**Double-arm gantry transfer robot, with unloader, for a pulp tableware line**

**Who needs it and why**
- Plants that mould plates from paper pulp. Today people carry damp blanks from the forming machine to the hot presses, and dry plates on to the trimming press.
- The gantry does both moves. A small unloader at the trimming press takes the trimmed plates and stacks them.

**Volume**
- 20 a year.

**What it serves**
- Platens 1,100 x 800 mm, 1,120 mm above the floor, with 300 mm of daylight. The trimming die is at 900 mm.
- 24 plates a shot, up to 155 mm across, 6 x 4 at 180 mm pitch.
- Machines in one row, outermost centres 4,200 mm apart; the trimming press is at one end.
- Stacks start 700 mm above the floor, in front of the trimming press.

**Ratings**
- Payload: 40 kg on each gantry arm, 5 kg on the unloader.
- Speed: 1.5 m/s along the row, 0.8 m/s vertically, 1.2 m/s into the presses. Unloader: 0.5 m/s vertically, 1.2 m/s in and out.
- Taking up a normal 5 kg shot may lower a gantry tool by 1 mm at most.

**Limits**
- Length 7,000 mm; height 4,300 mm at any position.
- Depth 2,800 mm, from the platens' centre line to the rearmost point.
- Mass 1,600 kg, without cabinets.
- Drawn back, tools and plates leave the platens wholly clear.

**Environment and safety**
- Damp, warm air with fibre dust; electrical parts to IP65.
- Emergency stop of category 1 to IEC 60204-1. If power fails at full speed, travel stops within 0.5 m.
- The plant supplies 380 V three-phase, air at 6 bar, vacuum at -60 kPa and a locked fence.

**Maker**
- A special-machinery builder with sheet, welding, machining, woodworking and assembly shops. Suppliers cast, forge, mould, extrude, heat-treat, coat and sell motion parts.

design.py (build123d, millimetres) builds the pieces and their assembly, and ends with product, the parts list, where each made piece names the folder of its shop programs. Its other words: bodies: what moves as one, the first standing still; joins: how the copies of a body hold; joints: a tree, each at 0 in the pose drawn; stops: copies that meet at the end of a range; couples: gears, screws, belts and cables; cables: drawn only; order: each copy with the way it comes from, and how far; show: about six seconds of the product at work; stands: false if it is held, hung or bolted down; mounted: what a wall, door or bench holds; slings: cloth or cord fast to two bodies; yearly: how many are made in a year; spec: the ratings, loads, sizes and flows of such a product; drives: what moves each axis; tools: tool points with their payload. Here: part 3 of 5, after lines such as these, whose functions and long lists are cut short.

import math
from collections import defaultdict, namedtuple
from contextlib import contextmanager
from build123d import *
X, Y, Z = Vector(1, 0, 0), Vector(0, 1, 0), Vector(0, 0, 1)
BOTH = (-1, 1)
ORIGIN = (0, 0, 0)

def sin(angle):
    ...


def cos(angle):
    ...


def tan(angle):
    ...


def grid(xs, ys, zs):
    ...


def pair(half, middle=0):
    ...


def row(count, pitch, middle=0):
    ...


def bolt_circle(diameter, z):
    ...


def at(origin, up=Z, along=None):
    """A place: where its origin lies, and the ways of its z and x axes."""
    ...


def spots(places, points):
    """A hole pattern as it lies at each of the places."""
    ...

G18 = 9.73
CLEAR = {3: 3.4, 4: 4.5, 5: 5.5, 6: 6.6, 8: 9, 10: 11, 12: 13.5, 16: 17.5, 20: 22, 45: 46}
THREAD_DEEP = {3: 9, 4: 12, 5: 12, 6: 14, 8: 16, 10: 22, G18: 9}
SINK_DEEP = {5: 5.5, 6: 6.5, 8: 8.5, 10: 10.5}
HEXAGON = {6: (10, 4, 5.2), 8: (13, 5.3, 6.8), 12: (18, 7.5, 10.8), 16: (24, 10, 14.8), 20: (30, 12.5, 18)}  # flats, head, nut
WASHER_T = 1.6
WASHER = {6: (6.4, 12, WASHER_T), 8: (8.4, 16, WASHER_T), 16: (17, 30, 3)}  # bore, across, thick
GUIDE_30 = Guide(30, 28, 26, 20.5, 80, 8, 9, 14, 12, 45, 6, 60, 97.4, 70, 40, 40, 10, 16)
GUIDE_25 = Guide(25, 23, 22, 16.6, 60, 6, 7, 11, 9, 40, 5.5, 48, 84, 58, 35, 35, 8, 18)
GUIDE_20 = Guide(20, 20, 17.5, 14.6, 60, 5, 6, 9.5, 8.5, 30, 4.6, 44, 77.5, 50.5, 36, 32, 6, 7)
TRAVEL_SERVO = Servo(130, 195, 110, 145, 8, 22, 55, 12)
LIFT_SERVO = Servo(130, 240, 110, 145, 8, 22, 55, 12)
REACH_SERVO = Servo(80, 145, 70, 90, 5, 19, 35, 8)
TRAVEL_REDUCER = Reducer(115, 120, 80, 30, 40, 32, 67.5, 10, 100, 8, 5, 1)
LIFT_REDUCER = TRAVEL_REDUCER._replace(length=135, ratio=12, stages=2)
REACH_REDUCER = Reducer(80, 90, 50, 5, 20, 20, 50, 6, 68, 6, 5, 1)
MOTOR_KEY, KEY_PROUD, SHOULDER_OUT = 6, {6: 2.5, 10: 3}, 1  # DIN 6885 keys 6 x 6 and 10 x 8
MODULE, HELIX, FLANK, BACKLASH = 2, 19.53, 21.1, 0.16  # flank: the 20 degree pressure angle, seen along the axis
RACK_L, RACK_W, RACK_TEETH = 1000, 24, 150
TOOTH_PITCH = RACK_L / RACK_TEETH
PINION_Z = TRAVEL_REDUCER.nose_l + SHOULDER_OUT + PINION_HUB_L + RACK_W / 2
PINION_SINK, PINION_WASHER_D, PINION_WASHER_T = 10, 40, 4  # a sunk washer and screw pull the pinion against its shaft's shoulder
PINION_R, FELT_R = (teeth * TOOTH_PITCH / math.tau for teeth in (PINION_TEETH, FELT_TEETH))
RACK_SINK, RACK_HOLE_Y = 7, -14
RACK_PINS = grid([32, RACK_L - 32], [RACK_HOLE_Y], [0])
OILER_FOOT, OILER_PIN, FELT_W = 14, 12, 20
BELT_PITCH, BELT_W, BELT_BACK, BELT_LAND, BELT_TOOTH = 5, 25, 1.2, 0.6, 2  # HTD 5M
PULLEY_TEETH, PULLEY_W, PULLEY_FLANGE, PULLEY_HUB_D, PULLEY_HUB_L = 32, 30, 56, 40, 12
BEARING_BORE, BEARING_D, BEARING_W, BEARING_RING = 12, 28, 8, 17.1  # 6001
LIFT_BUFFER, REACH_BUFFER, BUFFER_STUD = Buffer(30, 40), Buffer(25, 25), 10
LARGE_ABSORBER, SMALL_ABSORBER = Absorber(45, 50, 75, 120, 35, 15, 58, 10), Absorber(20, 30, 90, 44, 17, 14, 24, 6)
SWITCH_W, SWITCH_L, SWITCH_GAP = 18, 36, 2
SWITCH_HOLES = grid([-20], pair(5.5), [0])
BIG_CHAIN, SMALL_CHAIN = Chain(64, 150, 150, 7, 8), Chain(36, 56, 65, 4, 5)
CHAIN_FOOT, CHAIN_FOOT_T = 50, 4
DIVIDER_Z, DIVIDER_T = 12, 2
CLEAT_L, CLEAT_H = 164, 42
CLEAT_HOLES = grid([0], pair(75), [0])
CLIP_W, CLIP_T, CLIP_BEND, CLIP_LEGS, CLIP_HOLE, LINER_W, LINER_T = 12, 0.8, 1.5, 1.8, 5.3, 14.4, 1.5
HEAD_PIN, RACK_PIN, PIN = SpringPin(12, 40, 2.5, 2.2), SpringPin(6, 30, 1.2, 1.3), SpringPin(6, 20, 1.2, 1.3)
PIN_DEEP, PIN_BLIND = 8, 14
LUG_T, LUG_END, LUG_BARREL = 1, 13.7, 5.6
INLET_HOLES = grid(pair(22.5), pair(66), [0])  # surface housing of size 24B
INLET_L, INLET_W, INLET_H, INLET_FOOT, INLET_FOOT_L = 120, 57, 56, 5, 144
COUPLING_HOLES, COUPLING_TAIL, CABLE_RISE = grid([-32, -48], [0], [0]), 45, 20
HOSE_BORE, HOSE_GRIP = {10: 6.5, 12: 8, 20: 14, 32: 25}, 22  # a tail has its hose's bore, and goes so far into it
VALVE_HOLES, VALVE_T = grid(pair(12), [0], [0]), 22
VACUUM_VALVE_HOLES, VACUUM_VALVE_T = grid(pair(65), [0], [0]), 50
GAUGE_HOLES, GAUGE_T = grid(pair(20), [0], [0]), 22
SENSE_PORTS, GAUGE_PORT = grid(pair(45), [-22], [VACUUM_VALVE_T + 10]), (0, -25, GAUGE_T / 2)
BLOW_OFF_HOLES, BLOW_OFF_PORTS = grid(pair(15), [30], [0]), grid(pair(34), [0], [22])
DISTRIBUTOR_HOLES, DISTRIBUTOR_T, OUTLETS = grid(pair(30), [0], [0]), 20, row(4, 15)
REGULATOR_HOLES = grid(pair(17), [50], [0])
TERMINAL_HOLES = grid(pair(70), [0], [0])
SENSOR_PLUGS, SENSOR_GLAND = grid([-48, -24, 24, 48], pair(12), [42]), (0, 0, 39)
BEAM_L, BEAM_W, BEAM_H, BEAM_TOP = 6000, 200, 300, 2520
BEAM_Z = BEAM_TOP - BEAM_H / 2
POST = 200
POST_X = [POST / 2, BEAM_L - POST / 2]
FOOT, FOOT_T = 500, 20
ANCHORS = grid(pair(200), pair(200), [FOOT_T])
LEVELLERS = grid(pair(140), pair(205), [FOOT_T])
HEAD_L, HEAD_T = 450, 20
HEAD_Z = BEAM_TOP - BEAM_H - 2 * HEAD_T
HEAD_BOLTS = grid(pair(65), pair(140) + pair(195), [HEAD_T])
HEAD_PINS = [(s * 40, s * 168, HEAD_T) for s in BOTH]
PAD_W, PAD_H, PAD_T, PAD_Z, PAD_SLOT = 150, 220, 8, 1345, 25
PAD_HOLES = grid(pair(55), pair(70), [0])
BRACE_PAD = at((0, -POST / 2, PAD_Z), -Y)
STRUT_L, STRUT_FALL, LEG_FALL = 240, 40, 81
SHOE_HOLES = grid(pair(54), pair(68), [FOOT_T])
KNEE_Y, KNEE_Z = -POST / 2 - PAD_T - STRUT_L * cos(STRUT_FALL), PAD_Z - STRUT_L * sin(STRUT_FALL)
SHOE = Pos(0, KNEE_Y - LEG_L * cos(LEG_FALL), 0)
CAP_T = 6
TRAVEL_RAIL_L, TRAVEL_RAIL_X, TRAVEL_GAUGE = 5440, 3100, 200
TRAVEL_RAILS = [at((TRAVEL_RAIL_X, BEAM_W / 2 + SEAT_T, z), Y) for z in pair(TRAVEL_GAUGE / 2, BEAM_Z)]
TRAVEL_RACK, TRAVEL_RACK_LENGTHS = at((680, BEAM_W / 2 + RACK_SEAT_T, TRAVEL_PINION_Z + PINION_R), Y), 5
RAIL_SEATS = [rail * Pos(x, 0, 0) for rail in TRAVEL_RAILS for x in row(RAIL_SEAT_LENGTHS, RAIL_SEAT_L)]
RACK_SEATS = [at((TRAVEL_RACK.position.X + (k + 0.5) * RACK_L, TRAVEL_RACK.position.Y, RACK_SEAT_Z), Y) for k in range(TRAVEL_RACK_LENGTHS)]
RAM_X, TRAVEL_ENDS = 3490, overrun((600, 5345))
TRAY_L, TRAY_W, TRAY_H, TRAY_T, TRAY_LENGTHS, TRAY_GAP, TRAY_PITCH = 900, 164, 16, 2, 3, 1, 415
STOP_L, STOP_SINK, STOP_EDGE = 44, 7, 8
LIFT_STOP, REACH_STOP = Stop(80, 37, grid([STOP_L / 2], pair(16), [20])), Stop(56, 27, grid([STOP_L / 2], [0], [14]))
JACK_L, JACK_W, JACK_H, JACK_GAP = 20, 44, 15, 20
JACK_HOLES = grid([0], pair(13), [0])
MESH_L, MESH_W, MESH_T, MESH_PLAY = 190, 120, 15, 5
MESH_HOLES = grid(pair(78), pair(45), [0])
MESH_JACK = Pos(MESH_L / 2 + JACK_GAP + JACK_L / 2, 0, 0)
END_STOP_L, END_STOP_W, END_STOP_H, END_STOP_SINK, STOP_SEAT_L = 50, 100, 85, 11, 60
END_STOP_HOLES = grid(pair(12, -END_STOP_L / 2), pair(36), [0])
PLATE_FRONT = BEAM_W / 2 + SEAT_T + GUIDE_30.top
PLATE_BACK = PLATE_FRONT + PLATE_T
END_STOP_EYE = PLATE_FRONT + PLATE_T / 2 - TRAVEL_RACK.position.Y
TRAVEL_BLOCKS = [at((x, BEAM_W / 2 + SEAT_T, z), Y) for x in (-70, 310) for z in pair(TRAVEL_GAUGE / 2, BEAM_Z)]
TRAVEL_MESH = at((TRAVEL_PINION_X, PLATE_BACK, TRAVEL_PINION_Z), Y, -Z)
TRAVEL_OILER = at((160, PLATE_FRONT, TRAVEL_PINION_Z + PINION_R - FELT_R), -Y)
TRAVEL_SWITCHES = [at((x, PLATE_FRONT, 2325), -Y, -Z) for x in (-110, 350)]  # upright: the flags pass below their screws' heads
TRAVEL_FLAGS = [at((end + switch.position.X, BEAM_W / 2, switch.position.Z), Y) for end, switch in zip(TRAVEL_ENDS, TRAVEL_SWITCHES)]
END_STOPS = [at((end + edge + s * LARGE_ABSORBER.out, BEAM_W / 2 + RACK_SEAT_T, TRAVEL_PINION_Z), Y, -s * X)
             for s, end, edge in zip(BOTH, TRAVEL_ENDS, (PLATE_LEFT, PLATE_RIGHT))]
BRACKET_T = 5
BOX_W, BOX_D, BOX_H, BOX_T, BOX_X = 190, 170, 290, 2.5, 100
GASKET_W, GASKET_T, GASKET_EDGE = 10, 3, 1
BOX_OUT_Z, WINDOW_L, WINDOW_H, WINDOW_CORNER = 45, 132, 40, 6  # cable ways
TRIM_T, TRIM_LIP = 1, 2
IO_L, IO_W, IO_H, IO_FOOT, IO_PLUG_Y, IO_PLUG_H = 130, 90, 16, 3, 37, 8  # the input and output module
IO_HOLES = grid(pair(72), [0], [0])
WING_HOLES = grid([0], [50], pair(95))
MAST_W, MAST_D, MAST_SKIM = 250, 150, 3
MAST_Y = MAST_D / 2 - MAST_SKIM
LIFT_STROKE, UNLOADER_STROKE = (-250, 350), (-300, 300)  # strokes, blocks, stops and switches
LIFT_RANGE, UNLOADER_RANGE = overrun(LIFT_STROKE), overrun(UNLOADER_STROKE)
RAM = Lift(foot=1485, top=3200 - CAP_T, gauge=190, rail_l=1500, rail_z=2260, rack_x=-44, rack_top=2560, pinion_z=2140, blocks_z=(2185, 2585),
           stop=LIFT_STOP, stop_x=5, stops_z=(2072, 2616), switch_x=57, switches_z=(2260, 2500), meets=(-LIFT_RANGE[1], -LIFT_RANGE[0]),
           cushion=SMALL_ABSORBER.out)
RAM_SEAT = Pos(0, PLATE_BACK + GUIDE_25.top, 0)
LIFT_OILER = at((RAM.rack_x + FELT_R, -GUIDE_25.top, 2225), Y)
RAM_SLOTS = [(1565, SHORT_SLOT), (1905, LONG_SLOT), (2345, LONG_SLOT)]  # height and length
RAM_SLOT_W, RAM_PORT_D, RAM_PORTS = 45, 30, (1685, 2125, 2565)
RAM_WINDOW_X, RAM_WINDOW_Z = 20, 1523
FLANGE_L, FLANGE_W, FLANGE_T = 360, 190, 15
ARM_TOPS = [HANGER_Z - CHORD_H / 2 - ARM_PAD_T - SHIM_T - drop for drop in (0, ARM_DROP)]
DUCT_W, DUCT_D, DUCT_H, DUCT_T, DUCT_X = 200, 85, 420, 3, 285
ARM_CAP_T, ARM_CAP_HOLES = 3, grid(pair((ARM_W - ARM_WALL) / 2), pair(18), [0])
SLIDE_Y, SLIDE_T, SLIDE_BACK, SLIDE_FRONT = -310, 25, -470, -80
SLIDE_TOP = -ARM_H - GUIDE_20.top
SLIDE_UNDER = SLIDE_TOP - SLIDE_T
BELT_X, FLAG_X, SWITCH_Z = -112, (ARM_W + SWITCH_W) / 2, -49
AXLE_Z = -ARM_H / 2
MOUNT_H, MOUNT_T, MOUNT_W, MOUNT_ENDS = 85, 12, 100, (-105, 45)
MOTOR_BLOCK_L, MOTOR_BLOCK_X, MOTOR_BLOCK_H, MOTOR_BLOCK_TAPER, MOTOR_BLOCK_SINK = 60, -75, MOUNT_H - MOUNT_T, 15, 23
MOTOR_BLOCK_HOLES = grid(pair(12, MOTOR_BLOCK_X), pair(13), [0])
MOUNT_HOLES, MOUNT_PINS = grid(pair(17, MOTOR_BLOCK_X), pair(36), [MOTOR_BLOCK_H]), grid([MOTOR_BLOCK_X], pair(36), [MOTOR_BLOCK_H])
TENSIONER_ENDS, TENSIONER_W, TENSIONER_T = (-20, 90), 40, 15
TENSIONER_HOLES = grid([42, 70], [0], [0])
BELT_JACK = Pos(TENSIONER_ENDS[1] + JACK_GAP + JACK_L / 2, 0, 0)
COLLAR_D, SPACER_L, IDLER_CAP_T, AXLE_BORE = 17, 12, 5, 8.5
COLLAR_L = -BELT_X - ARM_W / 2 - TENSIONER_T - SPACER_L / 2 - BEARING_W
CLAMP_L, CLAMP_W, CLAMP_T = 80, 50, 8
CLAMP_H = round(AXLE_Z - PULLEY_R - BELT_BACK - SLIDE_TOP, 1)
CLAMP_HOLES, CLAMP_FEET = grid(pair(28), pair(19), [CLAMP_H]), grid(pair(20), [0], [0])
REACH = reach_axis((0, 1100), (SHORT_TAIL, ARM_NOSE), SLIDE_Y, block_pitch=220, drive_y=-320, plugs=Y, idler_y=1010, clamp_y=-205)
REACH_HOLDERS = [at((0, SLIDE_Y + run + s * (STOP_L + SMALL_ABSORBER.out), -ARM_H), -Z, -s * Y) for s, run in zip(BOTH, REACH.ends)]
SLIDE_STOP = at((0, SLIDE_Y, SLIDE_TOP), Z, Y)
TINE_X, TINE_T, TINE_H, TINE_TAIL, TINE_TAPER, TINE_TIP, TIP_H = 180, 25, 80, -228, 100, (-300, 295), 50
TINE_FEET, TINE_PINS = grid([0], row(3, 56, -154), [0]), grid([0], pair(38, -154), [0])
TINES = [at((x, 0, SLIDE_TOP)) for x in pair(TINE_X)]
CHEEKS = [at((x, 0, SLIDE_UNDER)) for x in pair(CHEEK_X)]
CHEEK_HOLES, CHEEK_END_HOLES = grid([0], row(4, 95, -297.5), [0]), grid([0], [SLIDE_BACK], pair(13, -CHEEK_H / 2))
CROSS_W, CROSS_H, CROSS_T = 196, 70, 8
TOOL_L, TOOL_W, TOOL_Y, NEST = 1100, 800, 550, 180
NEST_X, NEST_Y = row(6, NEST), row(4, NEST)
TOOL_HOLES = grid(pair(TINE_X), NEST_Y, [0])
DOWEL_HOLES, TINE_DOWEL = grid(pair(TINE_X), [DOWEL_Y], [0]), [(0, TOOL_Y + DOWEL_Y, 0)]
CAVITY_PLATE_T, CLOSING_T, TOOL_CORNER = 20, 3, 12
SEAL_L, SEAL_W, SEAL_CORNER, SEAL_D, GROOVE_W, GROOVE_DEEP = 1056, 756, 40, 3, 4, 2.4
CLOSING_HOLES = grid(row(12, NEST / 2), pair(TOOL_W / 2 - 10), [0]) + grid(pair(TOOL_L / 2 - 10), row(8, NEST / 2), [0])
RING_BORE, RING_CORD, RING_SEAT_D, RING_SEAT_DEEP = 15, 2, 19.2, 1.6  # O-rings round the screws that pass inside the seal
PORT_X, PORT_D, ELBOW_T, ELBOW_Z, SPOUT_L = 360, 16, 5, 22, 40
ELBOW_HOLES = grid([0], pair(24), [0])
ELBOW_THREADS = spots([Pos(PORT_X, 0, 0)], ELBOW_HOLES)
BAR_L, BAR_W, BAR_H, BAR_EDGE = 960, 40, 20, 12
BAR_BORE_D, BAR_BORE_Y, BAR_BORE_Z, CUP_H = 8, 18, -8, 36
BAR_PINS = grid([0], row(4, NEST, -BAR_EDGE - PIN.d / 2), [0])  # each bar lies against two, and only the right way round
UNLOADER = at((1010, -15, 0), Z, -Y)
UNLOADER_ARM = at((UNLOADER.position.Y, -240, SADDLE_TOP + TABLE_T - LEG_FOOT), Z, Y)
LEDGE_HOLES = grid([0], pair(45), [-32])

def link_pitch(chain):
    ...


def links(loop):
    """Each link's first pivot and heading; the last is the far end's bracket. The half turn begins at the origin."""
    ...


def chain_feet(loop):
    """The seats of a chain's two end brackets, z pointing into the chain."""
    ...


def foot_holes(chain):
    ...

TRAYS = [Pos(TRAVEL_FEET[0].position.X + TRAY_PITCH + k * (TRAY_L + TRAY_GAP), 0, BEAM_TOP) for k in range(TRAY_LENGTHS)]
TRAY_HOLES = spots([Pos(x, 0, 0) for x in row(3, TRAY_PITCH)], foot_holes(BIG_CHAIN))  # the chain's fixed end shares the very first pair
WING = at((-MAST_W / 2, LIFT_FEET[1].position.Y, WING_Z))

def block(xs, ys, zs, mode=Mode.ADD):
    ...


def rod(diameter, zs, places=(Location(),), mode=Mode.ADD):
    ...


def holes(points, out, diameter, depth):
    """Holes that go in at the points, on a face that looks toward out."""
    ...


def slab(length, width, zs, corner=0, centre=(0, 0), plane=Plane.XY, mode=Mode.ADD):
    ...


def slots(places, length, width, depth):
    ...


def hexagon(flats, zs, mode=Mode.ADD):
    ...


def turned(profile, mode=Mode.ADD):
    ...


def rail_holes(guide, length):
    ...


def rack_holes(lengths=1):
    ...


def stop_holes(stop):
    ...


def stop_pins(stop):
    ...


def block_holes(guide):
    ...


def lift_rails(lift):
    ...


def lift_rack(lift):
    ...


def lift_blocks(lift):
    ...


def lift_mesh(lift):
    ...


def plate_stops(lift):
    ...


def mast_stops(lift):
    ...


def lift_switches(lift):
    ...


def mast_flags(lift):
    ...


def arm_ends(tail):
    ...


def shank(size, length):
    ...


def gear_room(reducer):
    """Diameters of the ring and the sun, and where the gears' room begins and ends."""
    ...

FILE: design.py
def make_planet_carrier(reducer):
    ring_d, sun_d, back, front = gear_room(reducer)
    with BuildPart() as carrier:
        rod(reducer.shaft - 0.02, (front - 1, reducer.shaft_end))
        block((0, reducer.shaft / 2 + KEY_PROUD[reducer.key]), pair(reducer.key / 2 - 0.01), (reducer.shaft_end - 34, reducer.shaft_end - 2))
        if reducer.journal > reducer.shaft:
            rod(reducer.journal, (front - 1, reducer.nose_l + SHOULDER_OUT))
            holes([(0, 0, reducer.shaft_end)], Z, 10, THREAD_DEEP[10])
        rod(ring_d - 4, (front - 8, front - 0.2))
        rod((ring_d - sun_d) / 2 - 0.6, (back + 0.2, front - 8), [Rot(0, 0, 120 * k) * Pos((ring_d + sun_d) / 4, 0, 0) for k in range(3)])
    return carrier.part


def make_sun_shaft(reducer, servo):
    _, sun_d, back, front = gear_room(reducer)
    with BuildPart() as sun:
        rod(servo.shaft + 16, (8 - reducer.length, back - 1))
        rod(servo.shaft + 28, (back - 12, back - 4))  # its bearing
        rod(sun_d, (back - 1, front - 9))
        holes([(0, 0, -reducer.length)], -Z, servo.shaft, servo.shaft_l + 0.1)
        block((0, servo.shaft / 2 + KEY_PROUD[MOTOR_KEY] + 0.3), pair(MOTOR_KEY / 2), (-reducer.length, servo.shaft_l - reducer.length),
              Mode.SUBTRACT)
    return sun.part


def make_buffer(size):
    with BuildPart() as buffer:
        rod(size.d, (0, size.length))
        chamfer(buffer.edges().sort_by(Axis.Z)[-1], size.d / 10)
        shank(8, BUFFER_STUD)
    return buffer.part


def absorber_body(absorber):
    neck = absorber.out - absorber.cap_l
    rod(absorber.thread, (-absorber.back, neck - absorber.stroke))
    rod(0.3 * absorber.thread, (0, neck))


def absorber_cap(absorber):
    radius, neck = absorber.cap_d / 2, absorber.out - absorber.cap_l
    turned([(0, neck), (radius, neck), (radius, absorber.out - 2), (radius - 2, absorber.out), (0, absorber.out)])


def make_absorber():
    with BuildPart() as absorber:
        absorber_body(SMALL_ABSORBER)
        hexagon(SMALL_ABSORBER.nut, (0, SMALL_ABSORBER.nut_l))  # its lock nut
    return absorber.part


def make_absorber_cap():
    with BuildPart() as cap:
        absorber_cap(SMALL_ABSORBER)
    return cap.part


def make_end_buffer():
    with BuildPart() as absorber:
        absorber_body(LARGE_ABSORBER)
        absorber_cap(LARGE_ABSORBER)
        rod(LARGE_ABSORBER.nut, (0, LARGE_ABSORBER.nut_l))  # stop collar
    return absorber.part


def make_buffer_nut():
    with BuildPart() as nut:
        rod(LARGE_ABSORBER.nut, (0, LARGE_ABSORBER.nut_l))
        holes([ORIGIN], -Z, LARGE_ABSORBER.thread, LARGE_ABSORBER.nut_l)
        with PolarLocations(LARGE_ABSORBER.nut / 2, 4):  # for a hook spanner
            Box(5, 6, 2 * LARGE_ABSORBER.nut_l, mode=Mode.SUBTRACT)
    return nut.part


def make_switch(face):
    """An inductive switch whose active face looks that way."""
    with BuildPart() as switch:
        block((SWITCH_W / 2 - SWITCH_L, SWITCH_W / 2), pair(SWITCH_W / 2), (0, SWITCH_W))
        holes([(Z + face) * SWITCH_W / 2], face, SWITCH_W - 4, 0.2)
        holes(SWITCH_HOLES, -Z, CLEAR[3], SWITCH_W)
    return switch.part


def make_chain(loop):
    """Cable chain: two rows of overlapping cheeks with their pivots, two bars a link, and a bracket at each end."""
    chain, places, step = loop.chain, links(loop), link_pitch(loop.chain)
    half, side, web = chain.high / 2, chain.wide / 2, chain.cheek / 2
    with BuildSketch() as cheek:
        with Locations((step / 2, 0)):
            Rectangle(step, chain.high - 3)
        Circle(half - 1.5)
        with Locations((step, 0)):
            Circle(half + 0.5, mode=Mode.SUBTRACT)
        Circle(chain.high / 7, mode=Mode.SUBTRACT)
    with BuildPart() as strand:
        with BuildSketch(Plane.XY.offset(side - chain.cheek)):
            with Locations(*[place * Pos(step / 2, 0) for place in places[:-1]]):
                SlotCenterToCenter(step, chain.high - 1)
        extrude(amount=web)
        with BuildSketch(Plane.XY.offset(side - web)):
            with Locations(*places[:-1]):
                add(cheek.sketch)
        extrude(amount=web)
    with BuildPart() as whole:
        add([strand.part, strand.part.mirror(Plane.XY)])
        with BuildSketch(Plane.XY.offset(chain.cheek - side)):
            with Locations(*[place * Pos(step / 2, y) for place in places[:-1] for y in pair(0.8 * half)]):
                Rectangle(0.45 * step, web)
        extrude(amount=chain.wide - 2 * chain.cheek)
        if chain == BIG_CHAIN:  # a divider in each link parts the cables from the hoses
            with BuildSketch(Plane.XY.offset(DIVIDER_Z - DIVIDER_T / 2)):
                with Locations(*[place * Pos(step / 2, 0) for place in places[:-1]]):
                    Rectangle(0.3 * step, 1.6 * half)
            extrude(amount=DIVIDER_T)
        for foot in chain_feet(loop):
            slab(CHAIN_FOOT, chain.wide - chain.cheek - 1, (0, CHAIN_FOOT_T), plane=Plane(foot))
            for y in pair(side - 1.5 * web):
                slab(CHAIN_FOOT + half / 2, web - 1, (1, chain.high - 6), 0, (half / 4, y), Plane(foot))
            holes(spots([foot], foot_holes(chain)), -Plane(foot).z_dir, CLEAR[5], CHAIN_FOOT_T)
    return whole.part


def make_cable_cleat():
    with BuildPart() as cleat:
        block(pair(8), pair(CLEAT_L / 2), (0, INLET_FOOT))
        block(pair(8), pair(WINDOW_L / 2 + 3), (0, CLEAT_H))
        block(pair(8), pair(WINDOW_L / 2), (0, CLEAT_H - 3), Mode.SUBTRACT)
        holes(CLEAT_HOLES, -Z, CLEAR[5], INLET_FOOT)
    return cleat.part


def window_plug(wall):
    for lip, zs in ((0, (-wall, 0)), (TRIM_LIP, (0, TRIM_T)), (TRIM_LIP, (-wall - TRIM_T, -wall))):
        slab(WINDOW_L + 2 * lip, WINDOW_H + 2 * lip, zs, WINDOW_CORNER + lip)


def make_window_grommet():
    with BuildPart() as grommet:
        window_plug(DUCT_T)
        slab(WINDOW_L - 2 * TRIM_T, WINDOW_H - 2 * TRIM_T, (-DUCT_T - TRIM_T, TRIM_T), WINDOW_CORNER - TRIM_T, mode=Mode.SUBTRACT)
    return grommet.part


def make_entry_grommet(lanes):
    """Shuts a window of the junction box, and seals round each cable."""
    with BuildPart() as grommet:
        window_plug(BOX_T)
        for lane in lanes:
            holes([(lane.across, lane.up, TRIM_T)], Z, lane.d, BOX_T + 2 * TRIM_T)
    return grommet.part


def make_lid_gasket():
    wide, high = BOX_W - 2 * GASKET_EDGE, BOX_H - 2 * GASKET_EDGE
    with BuildPart() as gasket:
        slab(wide, high, (0, GASKET_T))
        slab(wide - 2 * GASKET_W, high - 2 * GASKET_W, (0, GASKET_T), mode=Mode.SUBTRACT)
    return gasket.part


def make_round_grommet(hole, wall):
    with BuildPart() as grommet:
        for lip, zs in ((0, (-wall, 0)), (TRIM_LIP, (0, TRIM_T)), (TRIM_LIP, (-wall - TRIM_T, -wall))):
            rod(hole + 2 * lip, zs)
        rod(hole - 2 * TRIM_LIP, (-wall - TRIM_T, TRIM_T), mode=Mode.SUBTRACT)
    return grommet.part


def make_slot_trim(length, wall):
    with BuildPart() as trim:
        for lip, zs in ((0, (-wall, 0)), (TRIM_LIP, (0, TRIM_T)), (TRIM_LIP, (-wall - TRIM_T, -wall))):
            with BuildSketch(Plane.XY.offset(zs[0])):
                SlotOverall(length + 2 * lip, RAM_SLOT_W + 2 * lip)
            extrude(amount=zs[1] - zs[0])
        slots([Pos(0, 0, TRIM_T)], length - 2 * TRIM_T, RAM_SLOT_W - 2 * TRIM_T, wall + 2 * TRIM_T)
    return trim.part


def clip_eye(clip):
    return 0, 0, clip.bundle / 2 + LINER_T + CLIP_T


def make_clip_band(clip):
    loop, bend, end = clip.bundle / 2 + LINER_T + CLIP_T / 2, CLIP_BEND + CLIP_T / 2, clip.screw + CLIP_W / 2  # to the band's middle
    eye, upper = clip_eye(clip)[2], CLIP_LEGS - CLIP_T / 2
    fall = math.degrees(math.asin((eye - upper - bend) / (loop + bend)))
    knee = (loop + bend) * cos(fall)
    with BuildPart() as band:
        with BuildLine(Plane.XZ) as path:
            Line((end, CLIP_T / 2), (0, CLIP_T / 2))
            CenterArc((0, eye), loop, -90, -270 - fall)
            CenterArc((knee, upper + bend), bend, 180 - fall, 90 + fall)
            Line((knee, upper), (end, upper))
        with BuildSketch(Plane((end, 0, CLIP_T / 2), x_dir=Y, z_dir=-X)):
            Rectangle(CLIP_W, CLIP_T)
        sweep(path=path.line)
        holes([(clip.screw, 0, 0)], -Z, CLIP_HOLE, 5)
        fillet(band.edges().filter_by(Axis.Z).group_by(Axis.X)[-1], 0.4 * CLIP_W)
    return band.part


def make_clip_liner(clip):
    with BuildPart() as liner:
        with BuildSketch(Plane.YZ) as channel:  # it grips the band's edges
            with Locations((0, LINER_T / 2)):
                Rectangle(LINER_W, 2 * CLIP_T + LINER_T)
            with Locations((0, CLIP_T / 2)):
                Rectangle(CLIP_W + 0.1, CLIP_T + 0.1, mode=Mode.SUBTRACT)
            with Locations((0, -0.5)):
                Rectangle(CLIP_W - 4, 1.2, mode=Mode.SUBTRACT)
        extrude(amount=clip.run)
        revolve(channel.sketch, axis=Axis(clip_eye(clip), Y), revolution_arc=clip.arc)
        split(bisect_by=Plane.XY)  # the screw presses the lips flat
    return liner.part


def make_earth_lug():
    barrel = [at((0, 0, LUG_BARREL / 2), X)]
    with BuildPart() as lug:
        rod(9.5, (0, LUG_T))
        block((0, 8.1), pair(2.4), (0, LUG_T))
        rod(LUG_BARREL - 0.1, (7.5, LUG_END), barrel)
        rod(LUG_BARREL - 2 * LUG_T - 0.1, (7.5, LUG_END), barrel, Mode.SUBTRACT)
        holes([ORIGIN], -Z, 5.3, LUG_T)
    return lug.part


def make_coupling(hose):
    """A wall elbow: the robot's hose on its tail, the plant's on the spigot that stands out."""
    bore = HOSE_BORE[hose]
    tail, half = [at((0, 0, CABLE_RISE), X)], hose / 2 + 4
    with BuildPart() as elbow:
        block((COUPLING_HOLES[1][0] - 8, 0), pair(8), (0, INLET_FOOT))
        slab(2 * half, 2 * half, (0, CABLE_RISE + half), 1.5)
        rod(bore, (0, COUPLING_TAIL), tail)
        rod(hose, (CABLE_RISE, CABLE_RISE + COUPLING_TAIL))
        rod(0.85 * bore, (CABLE_RISE - bore / 2, CABLE_RISE + COUPLING_TAIL), mode=Mode.SUBTRACT)
        rod(0.8 * bore, (0, COUPLING_TAIL), tail, Mode.SUBTRACT)
        holes(COUPLING_HOLES, -Z, CLEAR[5], INLET_FOOT)
    return elbow.part


def make_base_connector():
    with BuildPart() as housing:
        slab(INLET_W, INLET_FOOT_L, (0, INLET_FOOT), 5)
        slab(INLET_W, INLET_L, (0, INLET_H), 5)
        slab(INLET_W - 16, INLET_L - 16, (INLET_H - 12, INLET_H), 3, mode=Mode.SUBTRACT)
        block((INLET_W / 2 - 14, INLET_W / 2), pair(3, 30), (INLET_H - 12, INLET_H))  # key
        rod(8, pair(INLET_W / 2 + 5), [at((0, y, INLET_H - 18), X) for y in pair(45)])  # studs for the hood's levers
        holes(INLET_HOLES, -Z, CLEAR[5], INLET_FOOT)
    return housing.part


def make_terminal_strip():
    with BuildPart() as strip:
        block(pair(77), pair(12), (0, 5))
        block(pair(62), pair(15), (0, 28))
        holes(grid(row(20, 6), pair(8), [28]), Z, 3.5, 6)
        holes(TERMINAL_HOLES, -Z, CLEAR[4], 5)
    return strip.part


def make_io_module():
    with BuildPart() as module:
        block(pair(79), pair(15), (0, IO_FOOT))
        slab(IO_L, IO_W, (0, IO_H), 3)
        for y in pair(IO_PLUG_Y):
            block(pair(55), pair(5, y), (IO_H, IO_H + IO_PLUG_H))  # keyed plug-in terminals
        holes(IO_HOLES, -Z, CLEAR[4], IO_FOOT)
    return module.part


def make_sensor_box():
    with BuildPart() as box:
        block(pair(77), pair(12), (0, 5))
        slab(124, 50, (0, 24), 4)
        rod(15, (-21, 0), [Pos(*point) for point in SENSOR_PLUGS])  # M12 plugs
        rod(18, (-15, 0), [at(SENSOR_GLAND)])
        holes(TERMINAL_HOLES, -Z, CLEAR[4], 5)
    return box.part


def make_blow_off_regulator():
    with BuildPart() as unit:
        block(pair(22), (0, 38), (0, 3))  # wall bracket
        slab(44, 44, (0, 44), 5)
        rod(26, (22, 44), [at((0, 0, 22), -Y)])  # knob
        rod(40, (44, 62))  # gauge
        holes([(0, 0, 62)], Z, 34, 2)
        rod(16, (-12, 0), [at(port, s * X) for s, port in zip(BOTH, BLOW_OFF_PORTS)])
        holes(BLOW_OFF_HOLES, -Z, CLEAR[4], 3)
    return unit.part


def make_filter_regulator():
    upright = [at((0, 0, 35), Y)]
    with BuildPart() as unit:
        block(pair(26), (0, 60), (0, 3))  # wall bracket
        slab(52, 48, (0, 60), 6)
        rod(26, (24, 62), upright)  # knob
        rod(40, (-95, -24), upright)  # bowl
        rod(12, (-110, -95), upright)  # drain
        rod(44, (60, 82))  # gauge
        holes([(0, 0, 82)], Z, 38, 2)
        rod(18, (26, 50), [at((0, 0, 35), X)])
        block((-44, -26), (-24, -4), (2, 16))  # pressure switch
        holes([(-26, 0, 35)], -X, G18, 9)
        holes(REGULATOR_HOLES, -Z, CLEAR[5], 3)
    return unit.part


def make_shut_off_valve():
    with BuildPart() as valve:
        shank(G18, 7.5)
        hexagon(19, (0, 8))
        rod(34, (8, 52))  # sliding sleeve
        rod(18, (52, 84))
        holes([(0, 0, 84)], Z, 6, 92)
    return valve.part


def make_air_valve():
    with BuildPart() as valve:
        slab(35, 66, (0, VALVE_T), 2)
        block(pair(14), (33, 72), (1, VALVE_T))  # coil
        block(pair(11), (42, 68), (VALVE_T, VALVE_T + 24))  # plug
        rod(15, (VALVE_T, VALVE_T + 16), [Pos(0, y, 0) for y in pair(18)])
        holes(VALVE_HOLES, -Z, CLEAR[4], VALVE_T)
    return valve.part


def make_vacuum_valve():
    with BuildPart() as valve:
        slab(146, 70, (0, VACUUM_VALVE_T), 4)
        rod(36, (35, 85), [at((x, 0, 25), Y) for x in pair(45)])  # coils
        rod(24, (35, 50), [at((x, 0, 36), -Y) for x in pair(45)])  # tool ports
        rod(36, (VACUUM_VALVE_T, VACUUM_VALVE_T + 15))  # supply port
        rod(10, (-10, 0), [Pos(*port) for port in SENSE_PORTS])  # gauge ports, each open to its tool port
        holes(VACUUM_VALVE_HOLES, -Z, CLEAR[4], VACUUM_VALVE_T)
    return valve.part


def make_vacuum_switch():
    with BuildPart() as switch:
        slab(50, 30, (0, GAUGE_T), 3)
        slab(24, 14, (GAUGE_T - 1, GAUGE_T), mode=Mode.SUBTRACT)
        rod(10, (-10, 0), [at(GAUGE_PORT, -Y)])  # push-in port
        holes(GAUGE_HOLES, -Z, CLEAR[4], GAUGE_T)
    return switch.part


def make_distributor():
    with BuildPart() as manifold:
        slab(72, 24, (0, DISTRIBUTOR_T), 2)
        rod(12, (12, 24), [at((x, 0, DISTRIBUTOR_T / 2), -Y) for x in OUTLETS])
        rod(18, (12, 26), [at((0, 0, DISTRIBUTOR_T / 2), Y)])
        holes(DISTRIBUTOR_HOLES, -Z, CLEAR[4], DISTRIBUTOR_T)
    return manifold.part


def make_hose_elbow():
    spout, bore = [at((0, 0, ELBOW_Z), -X)], HOSE_BORE[UPPER_HOSE.d]
    with BuildPart() as elbow:
        slab(30, 62, (0, ELBOW_T), 8)
        slab(26, 26, (0, ELBOW_Z + 13), 4)
        rod(bore, (0, SPOUT_L), spout)
        rod(PORT_D, (0, ELBOW_Z + 9), mode=Mode.SUBTRACT)
        rod(bore - 2.5, (0, SPOUT_L), spout, Mode.SUBTRACT)
        holes(ELBOW_HOLES, -Z, CLEAR[5], ELBOW_T)
    return elbow.part


def make_chamber_seal():
    with BuildPart() as cord:
        with BuildSketch(Plane.XY.offset(SEAL_D / 2 - GROOVE_DEEP), mode=Mode.PRIVATE) as way:
            RectangleRounded(SEAL_L, SEAL_W, SEAL_CORNER)
        path = way.sketch.wire()
        with BuildSketch(Plane(path @ 0, z_dir=path % 0)):
            Circle(SEAL_D / 2)
        sweep(path=path)
    return cord.part


def make_screw_seal():
    with BuildPart() as seal:
        Torus((RING_BORE + RING_CORD) / 2, RING_CORD / 2)
    return seal.part


def make_cup_fitting():
    with BuildPart() as fitting:
        shank(G18, 7.5)
        hexagon(14, (0, 5))
        rod(8, (5, 12))
        holes([(0, 0, 12)], Z, 4, 20)
    return fitting.part


def make_suction_cup():
    outside = [(6.4, 5), (6.4, 12), (18.4, 18.8), (18.4, 20.2), (11.2, 27), (20, CUP_H)]
    with BuildPart() as cup:
        turned(outside + [(radius - 2.4, z) for radius, z in reversed(outside)])
    return cup.part


def make_hose_fitting():
    with BuildPart() as fitting:
        shank(G18, 7.5)
        hexagon(14, (0, 4))
        slab(14, 14, (4, 18), 3)
        rod(12, (0, 20), [at((0, 0, 11), X)])
        rod(6.5, (-8, 15), mode=Mode.SUBTRACT)
        holes([(20, 0, 11)], X, 5.5, 20)
    return fitting.part


def make_bar_plug():
    with BuildPart() as plug:
        shank(G18, 7.5)
        rod(13, (0, 3))
        hexagon(5, (-2, 3), Mode.SUBTRACT)
    return plug.part


# ======== Where each copy goes, in the order of assembly ========

PLACES, BODIES = defaultdict(list), defaultdict(list)
STEPS, JOINS, JOINTS, COUPLES, STOPS, SLINGS, MOUNTED = [[]], [], [], [], [], [], []


def join(how, copy, *others):
    JOINS.extend([copy, other, how] for other in others)


class Rig:
    """A body of the robot, and the frame in which its pieces are placed."""

    def __init__(self, body, frame=Location()):
        self.body, self.frame = body, frame

    def moved(self, place=Location(), body=None):
        return Rig(body or self.body, self.frame * place)

    def point(self, point):
        return [round(value, 3) for value in spots([self.frame], [point])[0]]

    def way(self, vector):
        return [round(value, 4) for value in spots([self.frame], [vector])[0] - self.frame.position]

    def copy(self, piece, place):
        PLACES[piece].append(self.frame * place)
        BODIES[self.body].append(f"{piece}-{len(PLACES[piece])}")
        return BODIES[self.body][-1]

    def step(self, copies, *moves):
        """The moves lead from the place outward."""
        if len(moves) > 1:
            STEPS[-1].append({"put": copies, "path": [self.way(move) for move in moves]})
        elif STEPS[-1]:
            STEPS[-1].append({"put": copies, "from": self.way(moves[0].normalized()), "travel": round(moves[0].length)})
        else:
            STEPS[-1].append({"put": copies})
        return copies

    def put(self, piece, place, *moves):
        return self.step([self.copy(piece, place)], *(moves or [Plane(place).z_dir * 100]))[0]

    def put_all(self, piece, places, *moves):
        return self.step([self.copy(piece, place) for place in places], *(moves or [Plane(places[0]).z_dir * 40]))

    def lay(self, piece, place, how):
        STEPS[-1].append({"put": [self.copy(piece, place)], "in_place": how})
        return STEPS[-1][-1]["put"][0]

    def screws(self, piece, places, points, z, up=Z, singly=False, path=()):
        """Fasteners in a hole pattern at each place, bearing at the height z."""
        seats = [place * at((x, y, z), up) for place in places for x, y, _ in points]
        length = piece.rpartition("x")[2]
        path = path or [Plane(seats[0]).z_dir * (int(length) + 15 if length.isdigit() else 35)]
        return [self.put(piece, seat, *path) for seat in seats] if singly else self.put_all(piece, seats, *path)

    @contextmanager
    def group(self, name, *moves):
        STEPS.append([])
        yield
        steps = STEPS.pop()
        STEPS[-1].append({"group": name, "steps": steps})
        self.step(["@" + name], *moves)

    def slide(self, name, body, point, axis, ends, **more):
        JOINTS.append({"name": name, "type": "slide", "on": self.body, "moves": body, "at": self.point(point), "axis": self.way(axis),
                       "range": list(ends), **more})

    def hinge(self, name, place):
        JOINTS.append({"name": name, "type": "hinge", "on": self.body, "moves": name, "at": self.point(place.position),
                       "axis": self.way(Plane(place).z_dir)})
        return self.moved(body=name)


FRAME = Rig("frame")
CARRIAGE = Rig("carriage", Pos(RAM_X, 0, 0))
LIFTED = CARRIAGE.moved(body="ram")
UPPER_ARM, LOWER_ARM = (LIFTED.moved(Pos(0, 0, z)) for z in ARM_TOPS)
PEDESTAL = FRAME.moved(UNLOADER)
SADDLE = PEDESTAL.moved(body="saddle")
THIRD_ARM = SADDLE.moved(UNLOADER_ARM)
UPPER_SLIDE, LOWER_SLIDE = UPPER_ARM.moved(body="upper slide"), LOWER_ARM.moved(body="lower slide")
THIRD_SLIDE = THIRD_ARM.moved(body="unloader slide")
ABSORBER = ("Absorber", "Absorber cap")
MOTORS, FORKS = {}, {}


def fit_post(rig, name):
    with rig.group(name + " post", Z * 300):
        foot = rig.put("Foot plate", Pos())
        post = rig.put("Post", Pos(0, 0, FOOT_T))
        head = rig.put("Head plate", Pos(0, 0, HEAD_Z))
        join("weld", post, foot, head)  # MAG fillet welds, as on all steel frames
        for out in (X, Y, -X, -Y):
            join("weld", rig.put("Foot gusset", at(out * POST / 2 + Z * FOOT_T, Z, out), out * 200), foot, post)
        for out in (Y, -Y):
            join("weld", rig.put("Head gusset", at(out * POST / 2 + Z * HEAD_Z, -Z, out), out * 200), head, post)
    rig.screws("Nut M16", [Pos()], LEVELLERS, FOOT_T)
    rig.screws("Bolt M16x50", [Pos()], LEVELLERS, 50)
    strut_way, leg_way = (Vector(0, -cos(fall), -sin(fall)) for fall in (STRUT_FALL, LEG_FALL))
    with rig.group(name + " brace", -Y * 200):
        pad = rig.put("Brace pad", BRACE_PAD)
        strut = rig.put("Brace strut", at(BRACE_PAD.position - Y * PAD_T, strut_way, strut_way.cross(X)))
        leg = rig.put("Brace leg", at((0, KNEE_Y, KNEE_Z), leg_way, leg_way.cross(X)))
        shoe = rig.put("Brace shoe", SHOE, -Z * 50)
        join("weld", strut, pad, leg)
        join("weld", shoe, leg)
    rig.screws("Washer M8", [BRACE_PAD], PAD_HOLES, PAD_T)
    rig.screws("Screw M8x20", [BRACE_PAD], PAD_HOLES, PAD_T + WASHER_T)
    MOUNTED.extend([foot, shoe])
    press_in(rig.screws("Head pin", [Pos()], HEAD_PINS, HEAD_Z + HEAD_PIN.length), head)


def press_in(copies, host):
    for copy in copies:
        join("press", copy, host)


def fit_pins(rig, host, places, points, up=Z):
    """Spring pins that stand out of a seat, and locate what is set on it."""
    press_in(rig.screws("Spring pin", places, points, up.Z * (PIN.length - PIN_DEEP), up), host)


def fit_clinch_nuts(rig, sheet, size, places, points, thickness):
    """Nuts on the far side of the sheet on which the places lie."""
    press_in(rig.screws(f"Clinch nut M{size}", places, points, -thickness, -Z, singly=True), sheet)


def fit_earth(rig, *places):
    """Each wire has a lug and a screw of its own; the paint is masked under it."""
    fit_unit(rig, "Earth lug", places, "Screw M5x8", [ORIGIN], LUG_T)


def fit_clip(rig, clip, place):
    rig.step([rig.copy(clip.name + part, place * Pos(-clip.screw, 0, 0)) for part in (" band", " liner")], Plane(place).z_dir * 40)
    rig.screws("Screw M5x8", [place], [ORIGIN], CLIP_LEGS)


def ledge_screws(place):
    return [place * at(point, X) for point in LEDGE_HOLES]


def fit_beam():
    heads = [Pos(x, 0, HEAD_Z + HEAD_T) for x in POST_X]
    with FRAME.group("beam", Z * 200):
        beam = FRAME.put("Beam", Pos(0, 0, BEAM_Z))
        rack_seats = FRAME.put_all("Rack seat", RACK_SEATS)
        join("weld", beam, *rack_seats, *FRAME.put_all("Rail seat", RAIL_SEATS), *FRAME.put_all("Stop seat", END_STOPS))
        for s, x, place in zip(BOTH, (CAP_T, BEAM_L - CAP_T), heads):
            join("weld", beam, FRAME.put("Beam cap", at((x, 0, BEAM_Z), s * X)))
            head = FRAME.put("Head plate", place, -Z * 50)
            join("weld", beam, head)
            for out in (Y, -Y):
                join("weld", FRAME.put("Head gusset", place * at(out * BEAM_W / 2 + Z * HEAD_T, Z, out), out * 200), head, beam)
    FRAME.screws("Bolt M16x65", heads, HEAD_BOLTS, HEAD_T)
    FRAME.screws("Washer M16", heads, HEAD_BOLTS, -HEAD_T, -Z, singly=True)
    FRAME.screws("Lock nut M16", heads, HEAD_BOLTS, -HEAD_T - WASHER[16][2], -Z, singly=True)
    for foot in (Pos(x, 0, 0) for x in POST_X):  # the floor is drilled through the feet once the portal stands true
        MOUNTED.extend(FRAME.screws("Post anchor", [foot], ANCHORS, FOOT_T, singly=True))
        MOUNTED.extend(FRAME.screws("Floor anchor", [foot * SHOE], SHOE_HOLES, FOOT_T, singly=True))
    fit_rails(FRAME, "Travel rail", TRAVEL_RAILS, GUIDE_30, TRAVEL_RAIL_L, "Screw M8x25")
    fit_rack(FRAME, rack_seats, "Travel rack", TRAVEL_RACK)
    FRAME.put_all("Chain tray", TRAYS)
    FRAME.screws("Button screw M5x12", [Pos()], spots(TRAYS, TRAY_HOLES)[2:], BEAM_TOP + TRAY_T)
    fit_flags(FRAME, TRAVEL_FLAGS, "Bolt M8x45", PLATE_FRONT - BEAM_W / 2 - SWITCH_W)


def fit_rails(rig, piece, places, guide, length, screw):
    rig.put_all(piece, places)
    rig.screws(screw, places, rail_holes(guide, length), guide.high - guide.sink)


def fit_rack(rig, seats, piece, place):
    """A length of rack on each seat, screwed and pinned."""
    rack = fit_unit(rig, piece, [place], "Screw M6x25", rack_holes(len(seats)), RACK_W - RACK_SINK)[0]
    for k, seat in enumerate(seats):
        press_in(rig.screws("Rack pin", [place * Pos(k * RACK_L, 0, 0)], RACK_PINS, RACK_PIN.length - PIN_DEEP), seat)
    return rack


def fit_unit(rig, piece, places, screw, points, z, singly=False):
    """Pieces that are set on their seats and screwed down."""
    copies = rig.put_all(piece, places)
    rig.screws(screw, places, points, z, singly=singly)
    return copies


def fit_flags(rig, places, bolt, switch_face):
    """Locked bolts whose heads are set to pass the switches at half their range."""
    rig.screws("Nut M8", places, [ORIGIN], 0, path=[Plane(places[0]).z_dir * 60])
    rig.screws(bolt, places, [ORIGIN], switch_face - SWITCH_GAP - HEXAGON[8][1])


def fit_switches(rig, places, piece="Limit switch"):
    fit_unit(rig, piece, places, "Screw M3x25", SWITCH_HOLES, SWITCH_W)


def screw_down_stops(rig, stop, places):
    grip = stop.high - STOP_SINK
    rig.screws(f"Screw M6x{grip + 10}", places, stop_holes(stop), grip, path=[Plane(places[0]).z_dir * 250])


def fit_stop(rig, host, piece, stop, place):
    fit_pins(rig, host, [place], stop_pins(stop))
    copy = rig.put(piece, place, Plane(place).z_dir * 40)
    screw_down_stops(rig, stop, [place])
    return copy


def fit_cushions(rig, host, piece, stop, places, parts):
    """Blocks that get their absorbers or buffers before they are set on their pins. Gives a part of each that is struck."""
    fit_pins(rig, host, places, stop_pins(stop))
    struck = []
    for place in places:
        with rig.group(f"{piece.lower()} {len(PLACES[piece]) + 1}", Plane(place).z_dir * 40):
            rig.put(piece, place)
            for eye in stop.eyes:
                tip = rig.step([rig.copy(part, place * at(eye, X)) for part in parts], Plane(place).x_dir * 60)[-1]
        struck.append(tip)
    screw_down_stops(rig, stop, places)
    return struck


def fit_jack(rig, place):
    out = Plane(place).x_dir
    with rig.group(f"jack {len(PLACES['Jack block']) + 1}", Plane(place).z_dir * 40):
        rig.put("Jack block", place)
        rig.put("Nut M6", place * at((JACK_L / 2, 0, JACK_H / 2), X), out * 20)
        rig.put("Bolt M6x50", place * at((50 - JACK_L / 2 - JACK_GAP, 0, JACK_H / 2), X), out * 60)
    rig.screws("Screw M6x20", [place], JACK_HOLES, JACK_H - SINK_DEEP[6])


def fit_gear_motor(rig, joint, kind, reducer, servo, seat, wheel, wheel_place):
    """Reducer, keyed pinion or pulley, and servo motor. The seat is the reducer's output face."""
    output, rotor = rig.hinge(f"{joint} output", seat), rig.hinge(f"{joint} rotor", seat)
    axis, flange = Plane(seat).z_dir, seat * Pos(0, 0, -reducer.length)
    case, carrier, sun = rig.step([rig.copy(kind + " reducer", seat),
                                   output.copy(kind + " planet carrier", at(seat.position, axis, Plane(wheel_place).x_dir)),
                                   rotor.copy(kind + " sun shaft", seat)], -axis * 100)
    large = reducer.screw == 8
    rig.screws("Screw M8x20" if large else "Screw M6x16", [seat], bolt_circle(reducer.circle, 0),
               (MESH_T if large else MOUNT_T) - SINK_DEEP[reducer.screw])
    driven = output.put(wheel, wheel_place, axis * 45)
    if wheel == "Pinion":  # shoulder and end screw take the helical teeth's thrust
        floor = RACK_W / 2 - PINION_SINK
        output.put("Pinion washer", wheel_place * Pos(0, 0, floor), axis * 20)
        output.screws("Button screw M10x20", [wheel_place], [ORIGIN], floor + PINION_WASHER_T)
    else:
        over_key = at((reducer.shaft / 2 + KEY_PROUD[reducer.key] + 8, 0, -(PULLEY_W + PULLEY_HUB_L) / 2), X)
        output.put("Set screw M6x8", wheel_place * over_key, Plane(wheel_place).x_dir * 20)
    motor = rig.step([rig.copy(kind + " motor", flange), rotor.copy(kind + " rotor", flange)], -axis * 80)
    rig.screws("Screw M8x25" if large else "Screw M5x16", [flange], bolt_circle(servo.circle, 0), -servo.flange, -Z)
    COUPLES.append({"follows": rotor.body, "drive": output.body, "ratio": reducer.ratio, "between": [sun, carrier], "unit": True})
    MOTORS[joint] = (motor, rig.moved(flange), servo)
    return driven


def in_mesh(rack, centre, radius):
    """Turns the place of a pinion's middle until its teeth lie in the rack's gaps."""
    x, _, z = (rack.inverse() * centre).position
    angle = math.degrees(((z - RACK_W / 2) * tan(HELIX) - x) % TOOTH_PITCH / radius) - 90
    return at(centre.position, Plane(centre).z_dir, Plane(rack * Rot(0, 0, angle)).x_dir)


def roll(name, joint, wheel, rack, place, rack_place, radius, way):
    """Couples a pinion to the slide that carries it along its rack, the given way."""
    turn = Plane(rack_place).y_dir.cross(way).dot(Plane(place).z_dir)
    COUPLES.insert(0, {"follows": name, "drive": joint, "ratio": round(math.degrees(turn / radius), 6), "between": [wheel, rack]})


def fit_rack_drive(rig, joint, kind, reducer, servo, mesh, plugs, rack, rack_place, way):
    out = Plane(mesh).z_dir
    seat = at(mesh.position + out * MESH_T, -out, out.cross(plugs))
    pinion_place = in_mesh(rack_place, seat * Pos(0, 0, PINION_Z), PINION_R)
    with rig.group(joint + " drive", Plane(mesh).x_dir * MESH_PLAY, out * 80):
        rig.put("Mesh plate", mesh)
        pinion = fit_gear_motor(rig, joint, kind, reducer, servo, seat, "Pinion", pinion_place)
    rig.screws("Washer M8", [mesh], MESH_HOLES, MESH_T, singly=True)
    rig.screws("Screw M8x35", [mesh], MESH_HOLES, MESH_T + WASHER_T, singly=True)
    fit_jack(rig, mesh * MESH_JACK)
    roll(joint + " output", joint, pinion, rack, pinion_place, rack_place, PINION_R, way)


def fit_oiler(rig, joint, place, rack_place):
    felt_place = in_mesh(rack_place, place * Pos(0, 0, OILER_FOOT + 0.2 + FELT_W / 2), FELT_R)
    wheel = rig.hinge(joint + " oiler", felt_place)
    return rig.step([rig.copy("Oiler axle", place), wheel.copy("Felt pinion", felt_place)], Plane(place).z_dir * 40)[1]

def dress_mast(rig, lift, rail, rack_seat, stop, stop_seats):
    """Rails, rack and stops on the tube of a lift axis."""
    fit_rails(rig, rail, lift_rails(lift), GUIDE_25, lift.rail_l, "Screw M6x25")
    return (fit_rack(rig, [rack_seat], "Lift rack", lift_rack(lift)),
            [fit_stop(rig, seat, stop, lift.stop, place) for seat, place in zip(stop_seats, mast_stops(lift))])


def dress_lift_plate(rig, plate_copy, lift, holder, cushion):
    fit_switches(rig, lift_switches(lift))
    return fit_cushions(rig, plate_copy, holder, lift.stop, plate_stops(lift), cushion)


def end_at(joint, ends, buffers, blocks):
    STOPS.extend({"joint": joint, "at": end, "between": [buffer, stop]} for end, buffer, stop in zip(ends, buffers, blocks))


def fit_end_stop(place):
    out = Plane(place).x_dir
    with FRAME.group(f"end stop {len(PLACES['End stop']) + 1}", Y * 150):
        FRAME.put("End stop", place)
        absorber = FRAME.put("End buffer", place * at((0, 0, END_STOP_EYE), X), out * 130)
        FRAME.put("Buffer nut", place * at((-END_STOP_L, 0, END_STOP_EYE), -X), -out * 80)
    FRAME.screws("Screw M10x90", [place], END_STOP_HOLES, END_STOP_H - END_STOP_SINK)
    return absorber


def fit_carriage_and_ram():
    ends = [end - RAM_X for end in TRAVEL_ENDS]
    FRAME.slide("travel", CARRIAGE.body, (RAM_X, PLATE_FRONT, BEAM_Z), X, ends,
                after={"lift": LIFT_STROKE[1]})  # raised, the arms pass over the unloader's column; they sink again beside it
    CARRIAGE.slide("lift", LIFTED.body, (0, RAM_SEAT.position.Y, BEAM_Z), Z, LIFT_RANGE)
    beside, ram_rig = CARRIAGE.moved(RAM_SEAT), LIFTED.moved(RAM_SEAT)
    beam_rack, beam_rack_place = "Travel rack-1", CARRIAGE.frame.inverse() * TRAVEL_RACK
    for blocks in (TRAVEL_BLOCKS[2:], TRAVEL_BLOCKS[:2]):
        CARRIAGE.put_all("Travel block", blocks, -X * (RAM_X + blocks[0].position.X - 300), Y * 100)
    with CARRIAGE.group("carriage", -Z * MESH_PLAY, Y * 100):
        carriage = CARRIAGE.put("Carriage plate", Pos(0, PLATE_BACK, BEAM_Z))
        fit_switches(CARRIAGE, TRAVEL_SWITCHES)
        buffers = dress_lift_plate(beside, carriage, RAM, "Lift holder", ABSORBER)
        travel_felt = fit_oiler(CARRIAGE, "travel", TRAVEL_OILER, beam_rack_place)
        lift_felt = fit_oiler(beside, "lift", LIFT_OILER, lift_rack(RAM))
    CARRIAGE.screws("Screw M8x25", TRAVEL_BLOCKS, block_holes(GUIDE_30), GUIDE_30.top + GUIDE_30.under)
    end_at("travel", ends, [fit_end_stop(place) for place in END_STOPS], [carriage] * 2)
    fit_rack_drive(CARRIAGE, "travel", "Travel", TRAVEL_REDUCER, TRAVEL_SERVO, TRAVEL_MESH, Z, beam_rack, beam_rack_place, X)
    roll("travel oiler", "travel", travel_felt, beam_rack, TRAVEL_OILER, beam_rack_place, FELT_R, X)
    with LIFTED.group("ram", -X * MESH_PLAY, Y * 100):
        ram = ram_rig.put("Ram", Pos(0, 0, RAM.foot))
        join("weld", ram, ram_rig.put("Ram flange", Pos(0, MAST_Y, RAM.foot - FLANGE_T), -Z * 50),
             ram_rig.put("Ram cap", Pos(0, MAST_Y, RAM.top)))  # TIG
        ram_rack, stops = dress_mast(ram_rig, RAM, "Lift rail", ram, "Lift stop", [ram] * 2)
        fit_flags(ram_rig, mast_flags(RAM), "Bolt M8x25", GUIDE_25.top - SWITCH_W)
        ram_rig.put("Long trim", at((-MAST_W / 2, MAST_Y, RAM_SLOTS[2][0]), -X, Z))
        for s in BOTH:
            ram_rig.put("Short trim", at((s * MAST_W / 2, MAST_Y, RAM_SLOTS[0][0]), s * X, Z))
        ram_rig.put("Front trim", at((RAM_WINDOW_X, 0, RAM_WINDOW_Z), -Y))
        LIFTED.put("Chain wing", WING, -X * 50)
        LIFTED.put_all("Screw M6x16", [WING * at((-BRACKET_T, y, z), -X) for _, y, z in WING_HOLES])
        beside.put_all("Lift block", lift_blocks(RAM), Z * 1100)
    beside.screws("Screw M6x25", lift_blocks(RAM), block_holes(GUIDE_25), GUIDE_25.top + GUIDE_25.under)
    end_at("lift", LIFT_RANGE[::-1], buffers, stops)
    fit_rack_drive(beside, "lift", "Lift", LIFT_REDUCER, LIFT_SERVO, lift_mesh(RAM), -X, ram_rack, lift_rack(RAM), -Z)
    roll("lift oiler", "lift", lift_felt, ram_rack, LIFT_OILER, lift_rack(RAM), FELT_R, -Z)


def fit_idler(rig, joint, tensioner):
    wheel = rig.hinge(joint + " idler", at((BELT_X, tensioner.position.Y, AXLE_Z), X))
    first = TENSIONER_T + COLLAR_L
    second = first + BEARING_W + SPACER_L
    with rig.group(joint + " tensioner", -X * 80):
        rig.put("Tensioner", tensioner)
        rig.put("Idler axle", tensioner * Pos(0, 0, TENSIONER_T))
        with rig.group(joint + " idler", -X * 50):
            pulley = wheel.put("Idler pulley", tensioner * Pos(0, 0, second - SPACER_L / 2))
            rig.put("Idler spacer", tensioner * Pos(0, 0, first + BEARING_W))
            for z, out in ((first, X), (second, -X)):
                place = tensioner * Pos(0, 0, z)
                join("press", rig.step([wheel.copy("Outer ring", place), rig.copy("Inner ring", place)], out * 20)[0], pulley)
        rig.put("Idler cap", tensioner * Pos(0, 0, second + BEARING_W))
        rig.screws("Screw M8x55", [tensioner], [ORIGIN], second + BEARING_W + IDLER_CAP_T)
    rig.screws("Washer M6", [tensioner], TENSIONER_HOLES, TENSIONER_T)
    rig.screws("Screw M6x25", [tensioner], TENSIONER_HOLES, TENSIONER_T + WASHER_T)
    fit_jack(rig, tensioner * BELT_JACK)
    return pulley


def fit_belt_drive(rig, joint, reach, belt_piece):
    """Switches, gear motor, idler and belt on an arm's sides."""
    fit_switches(rig, reach.switches, "Reach switch")
    riser, = fit_unit(rig, "Motor block", [reach.mount], "Screw M6x60", MOTOR_BLOCK_HOLES, MOTOR_BLOCK_H - MOTOR_BLOCK_SINK)
    fit_pins(rig, riser, [reach.mount * Pos(0, 0, MOTOR_BLOCK_H)], MOUNT_PINS)
    with rig.group(joint + " drive", -X * 100):
        rig.put("Motor plate", reach.mount)
        seat = at(reach.mount.position - X * MOUNT_H, X, reach.plugs.cross(X))
        pulley = fit_gear_motor(rig, joint, "Reach", REACH_REDUCER, REACH_SERVO, seat, "Drive pulley", at((BELT_X, seat.position.Y, AXLE_Z), X))
    rig.screws("Screw M8x25", [reach.mount], MOUNT_HOLES, MOUNT_H)
    idler = fit_idler(rig, joint, reach.tensioner)
    belt = rig.lay(belt_piece, reach.belt, "wound")
    COUPLES.append({"follows": joint + " idler", "drive": joint + " output", "between": [idler, pulley], "belt": belt})
    return pulley, belt


def dress_slide(slide, reach):
    fit_flags(slide, [reach.flag], "Bolt M8x45", SWITCH_Z - SWITCH_W / 2 - SLIDE_TOP)
    slide.put("Belt block", reach.clamp)
    slide.screws("Screw M6x30", [reach.clamp], CLAMP_FEET, SINK_DEEP[6] - SLIDE_T, -Z)


def hitch_slide(slide, joint, reach, pulley, belt):
    """The slide is screwed to its guide blocks and clamped to the belt."""
    slide.screws("Screw M5x12", reach.blocks, block_holes(GUIDE_20), GUIDE_20.top + GUIDE_20.under, path=[-Z * 40])
    land = CLAMP_H + BELT_BACK + BELT_LAND
    clamp = slide.put("Belt clamp", reach.clamp * Pos(0, 0, land), Z * 5, -X * 60)
    slide.screws("Screw M5x20", [reach.clamp], CLAMP_HOLES, land + CLAMP_T)
    COUPLES.insert(0, {"follows": joint + " output", "drive": joint, "ratio": 360 / (PULLEY_TEETH * BELT_PITCH), "between": [pulley, clamp],
                       "belt": belt})


def fit_arm(rig, slide, joint, piece, tail):
    """A gantry arm with its guides, belt drive, slide and fork."""
    rig.slide(joint, slide.body, (0, SLIDE_Y, SLIDE_TOP), Y, REACH.ends)
    profile = rig.put(piece, Pos())
    fit_rails(rig, "Reach rail", REACH.rails, GUIDE_20, REACH.rail_l, "Screw M5x20")
    absorbers = fit_cushions(rig, profile, "Reach holder", REACH_STOP, REACH_HOLDERS, ABSORBER)
    pulley, belt = fit_belt_drive(rig, joint, REACH, "Belt")
    slide.put_all("Reach block", REACH.blocks, -Y * 550)
    fit_unit(rig, "Arm cap", arm_ends(tail)[:1], "Button screw M4x10", ARM_CAP_HOLES, ARM_CAP_T)
    fit_unit(rig, "Arm cap", arm_ends(tail)[1:], "Button screw M4x10", ARM_CAP_HOLES, ARM_CAP_T)
    with rig.group(slide.body, -Z * 80):
        slide_plate = slide.put("Slide plate", Pos(0, SLIDE_Y, SLIDE_TOP))
        slide.put_all("Slide cheek", CHEEKS, -Z * 40)
        slide.screws("Screw M6x30", CHEEKS, CHEEK_HOLES, SLIDE_T - SINK_DEEP[6])
        slide.put("Cross plate", Pos(0, 0, SLIDE_UNDER), -Y * 40)
        slide.put_all("Screw M6x20", [at(point - Y * CROSS_T, -Y) for point in spots(CHEEKS, CHEEK_END_HOLES)])
        end_at(joint, REACH.ends, absorbers, 2 * [fit_stop(slide, slide_plate, "Stop block", REACH_STOP, SLIDE_STOP)])
        fit_pins(slide, slide_plate, TINES, TINE_PINS)
        dress_slide(slide, REACH)
    hitch_slide(slide, joint, REACH, pulley, belt)
    FORKS[slide.body] = slide.put_all("Tine", TINES)
    slide.screws("Screw M8x35", TINES, TINE_FEET, SINK_DEEP[8] - SLIDE_T, -Z)
    return profile


def screw_tool(rig, z):
    for s in BOTH:
        rig.screws("Screw M10x70", [Pos()], grid([s * TINE_X], NEST_Y, [0]), z, singly=True, path=(Z * 71, -s * X * 24, -Z * 35, Y * 900))


def fit_cup_frame(slide, place, tine_x, feed):
    """Four bars under a fork, their cups down; feed: where the tubes come from."""
    rig = slide.moved(place)
    for tine_copy, x in zip(FORKS[slide.body], pair(tine_x)):
        fit_pins(rig, tine_copy, [Pos(x, 0, 0)], BAR_PINS, -Z)
    for y in NEST_Y:
        seat = Pos(0, y, 0)
        with rig.group(f"cup bar {len(PLACES['Cup bar']) + 1}", -Z * 30):
            bar = rig.put("Cup bar", seat)
            for s in BOTH:
                rig.put("Bar plug", seat * at((s * BAR_L / 2, BAR_BORE_Y, BAR_BORE_Z), s * X))
            rig.put("Hose fitting", seat * at((0, BAR_BORE_Y, -BAR_H), -Z, feed))
            for x in NEST_X:
                port = seat * at((x, BAR_BORE_Y, -BAR_H), -Z)
                rig.step([rig.copy("Cup fitting", port), rig.copy("Suction cup", port)], -Z * 20)
    return {"on": bar, "at": rig.point((0, BAR_BORE_Y, -BAR_H - CUP_H))}


def fit_cavity_tool(slide):
    rig = slide.moved(Pos(0, TOOL_Y, SLIDE_TOP - CLOSING_T))
    for piece, tine_copy, (x, y, _) in zip(("Round pin", "Diamond pin"), FORKS[slide.body], DOWEL_HOLES):
        join("press", rig.put(piece, at((x, y, CLOSING_T), -Z)), tine_copy)
    with rig.group("cavity tool", -Z * 100):
        mould = rig.put("Cavity plate", Pos())
        rig.put("Chamber seal", Pos())
        rig.screws("Screw seal", [Pos()], TOOL_HOLES + ELBOW_THREADS, RING_CORD / 2 - RING_SEAT_DEEP)
        fit_unit(rig, "Closing plate", [Pos()], "Button screw M5x12", CLOSING_HOLES, CLOSING_T)
        fit_unit(rig, "Hose elbow", [Pos(PORT_X, 0, CLOSING_T)], "Screw M5x16", ELBOW_HOLES, ELBOW_T)
    screw_tool(rig, CLOSING_T + TIP_H)
    return {"on": mould, "at": rig.point((0, 0, -CAVITY_PLATE_T))}
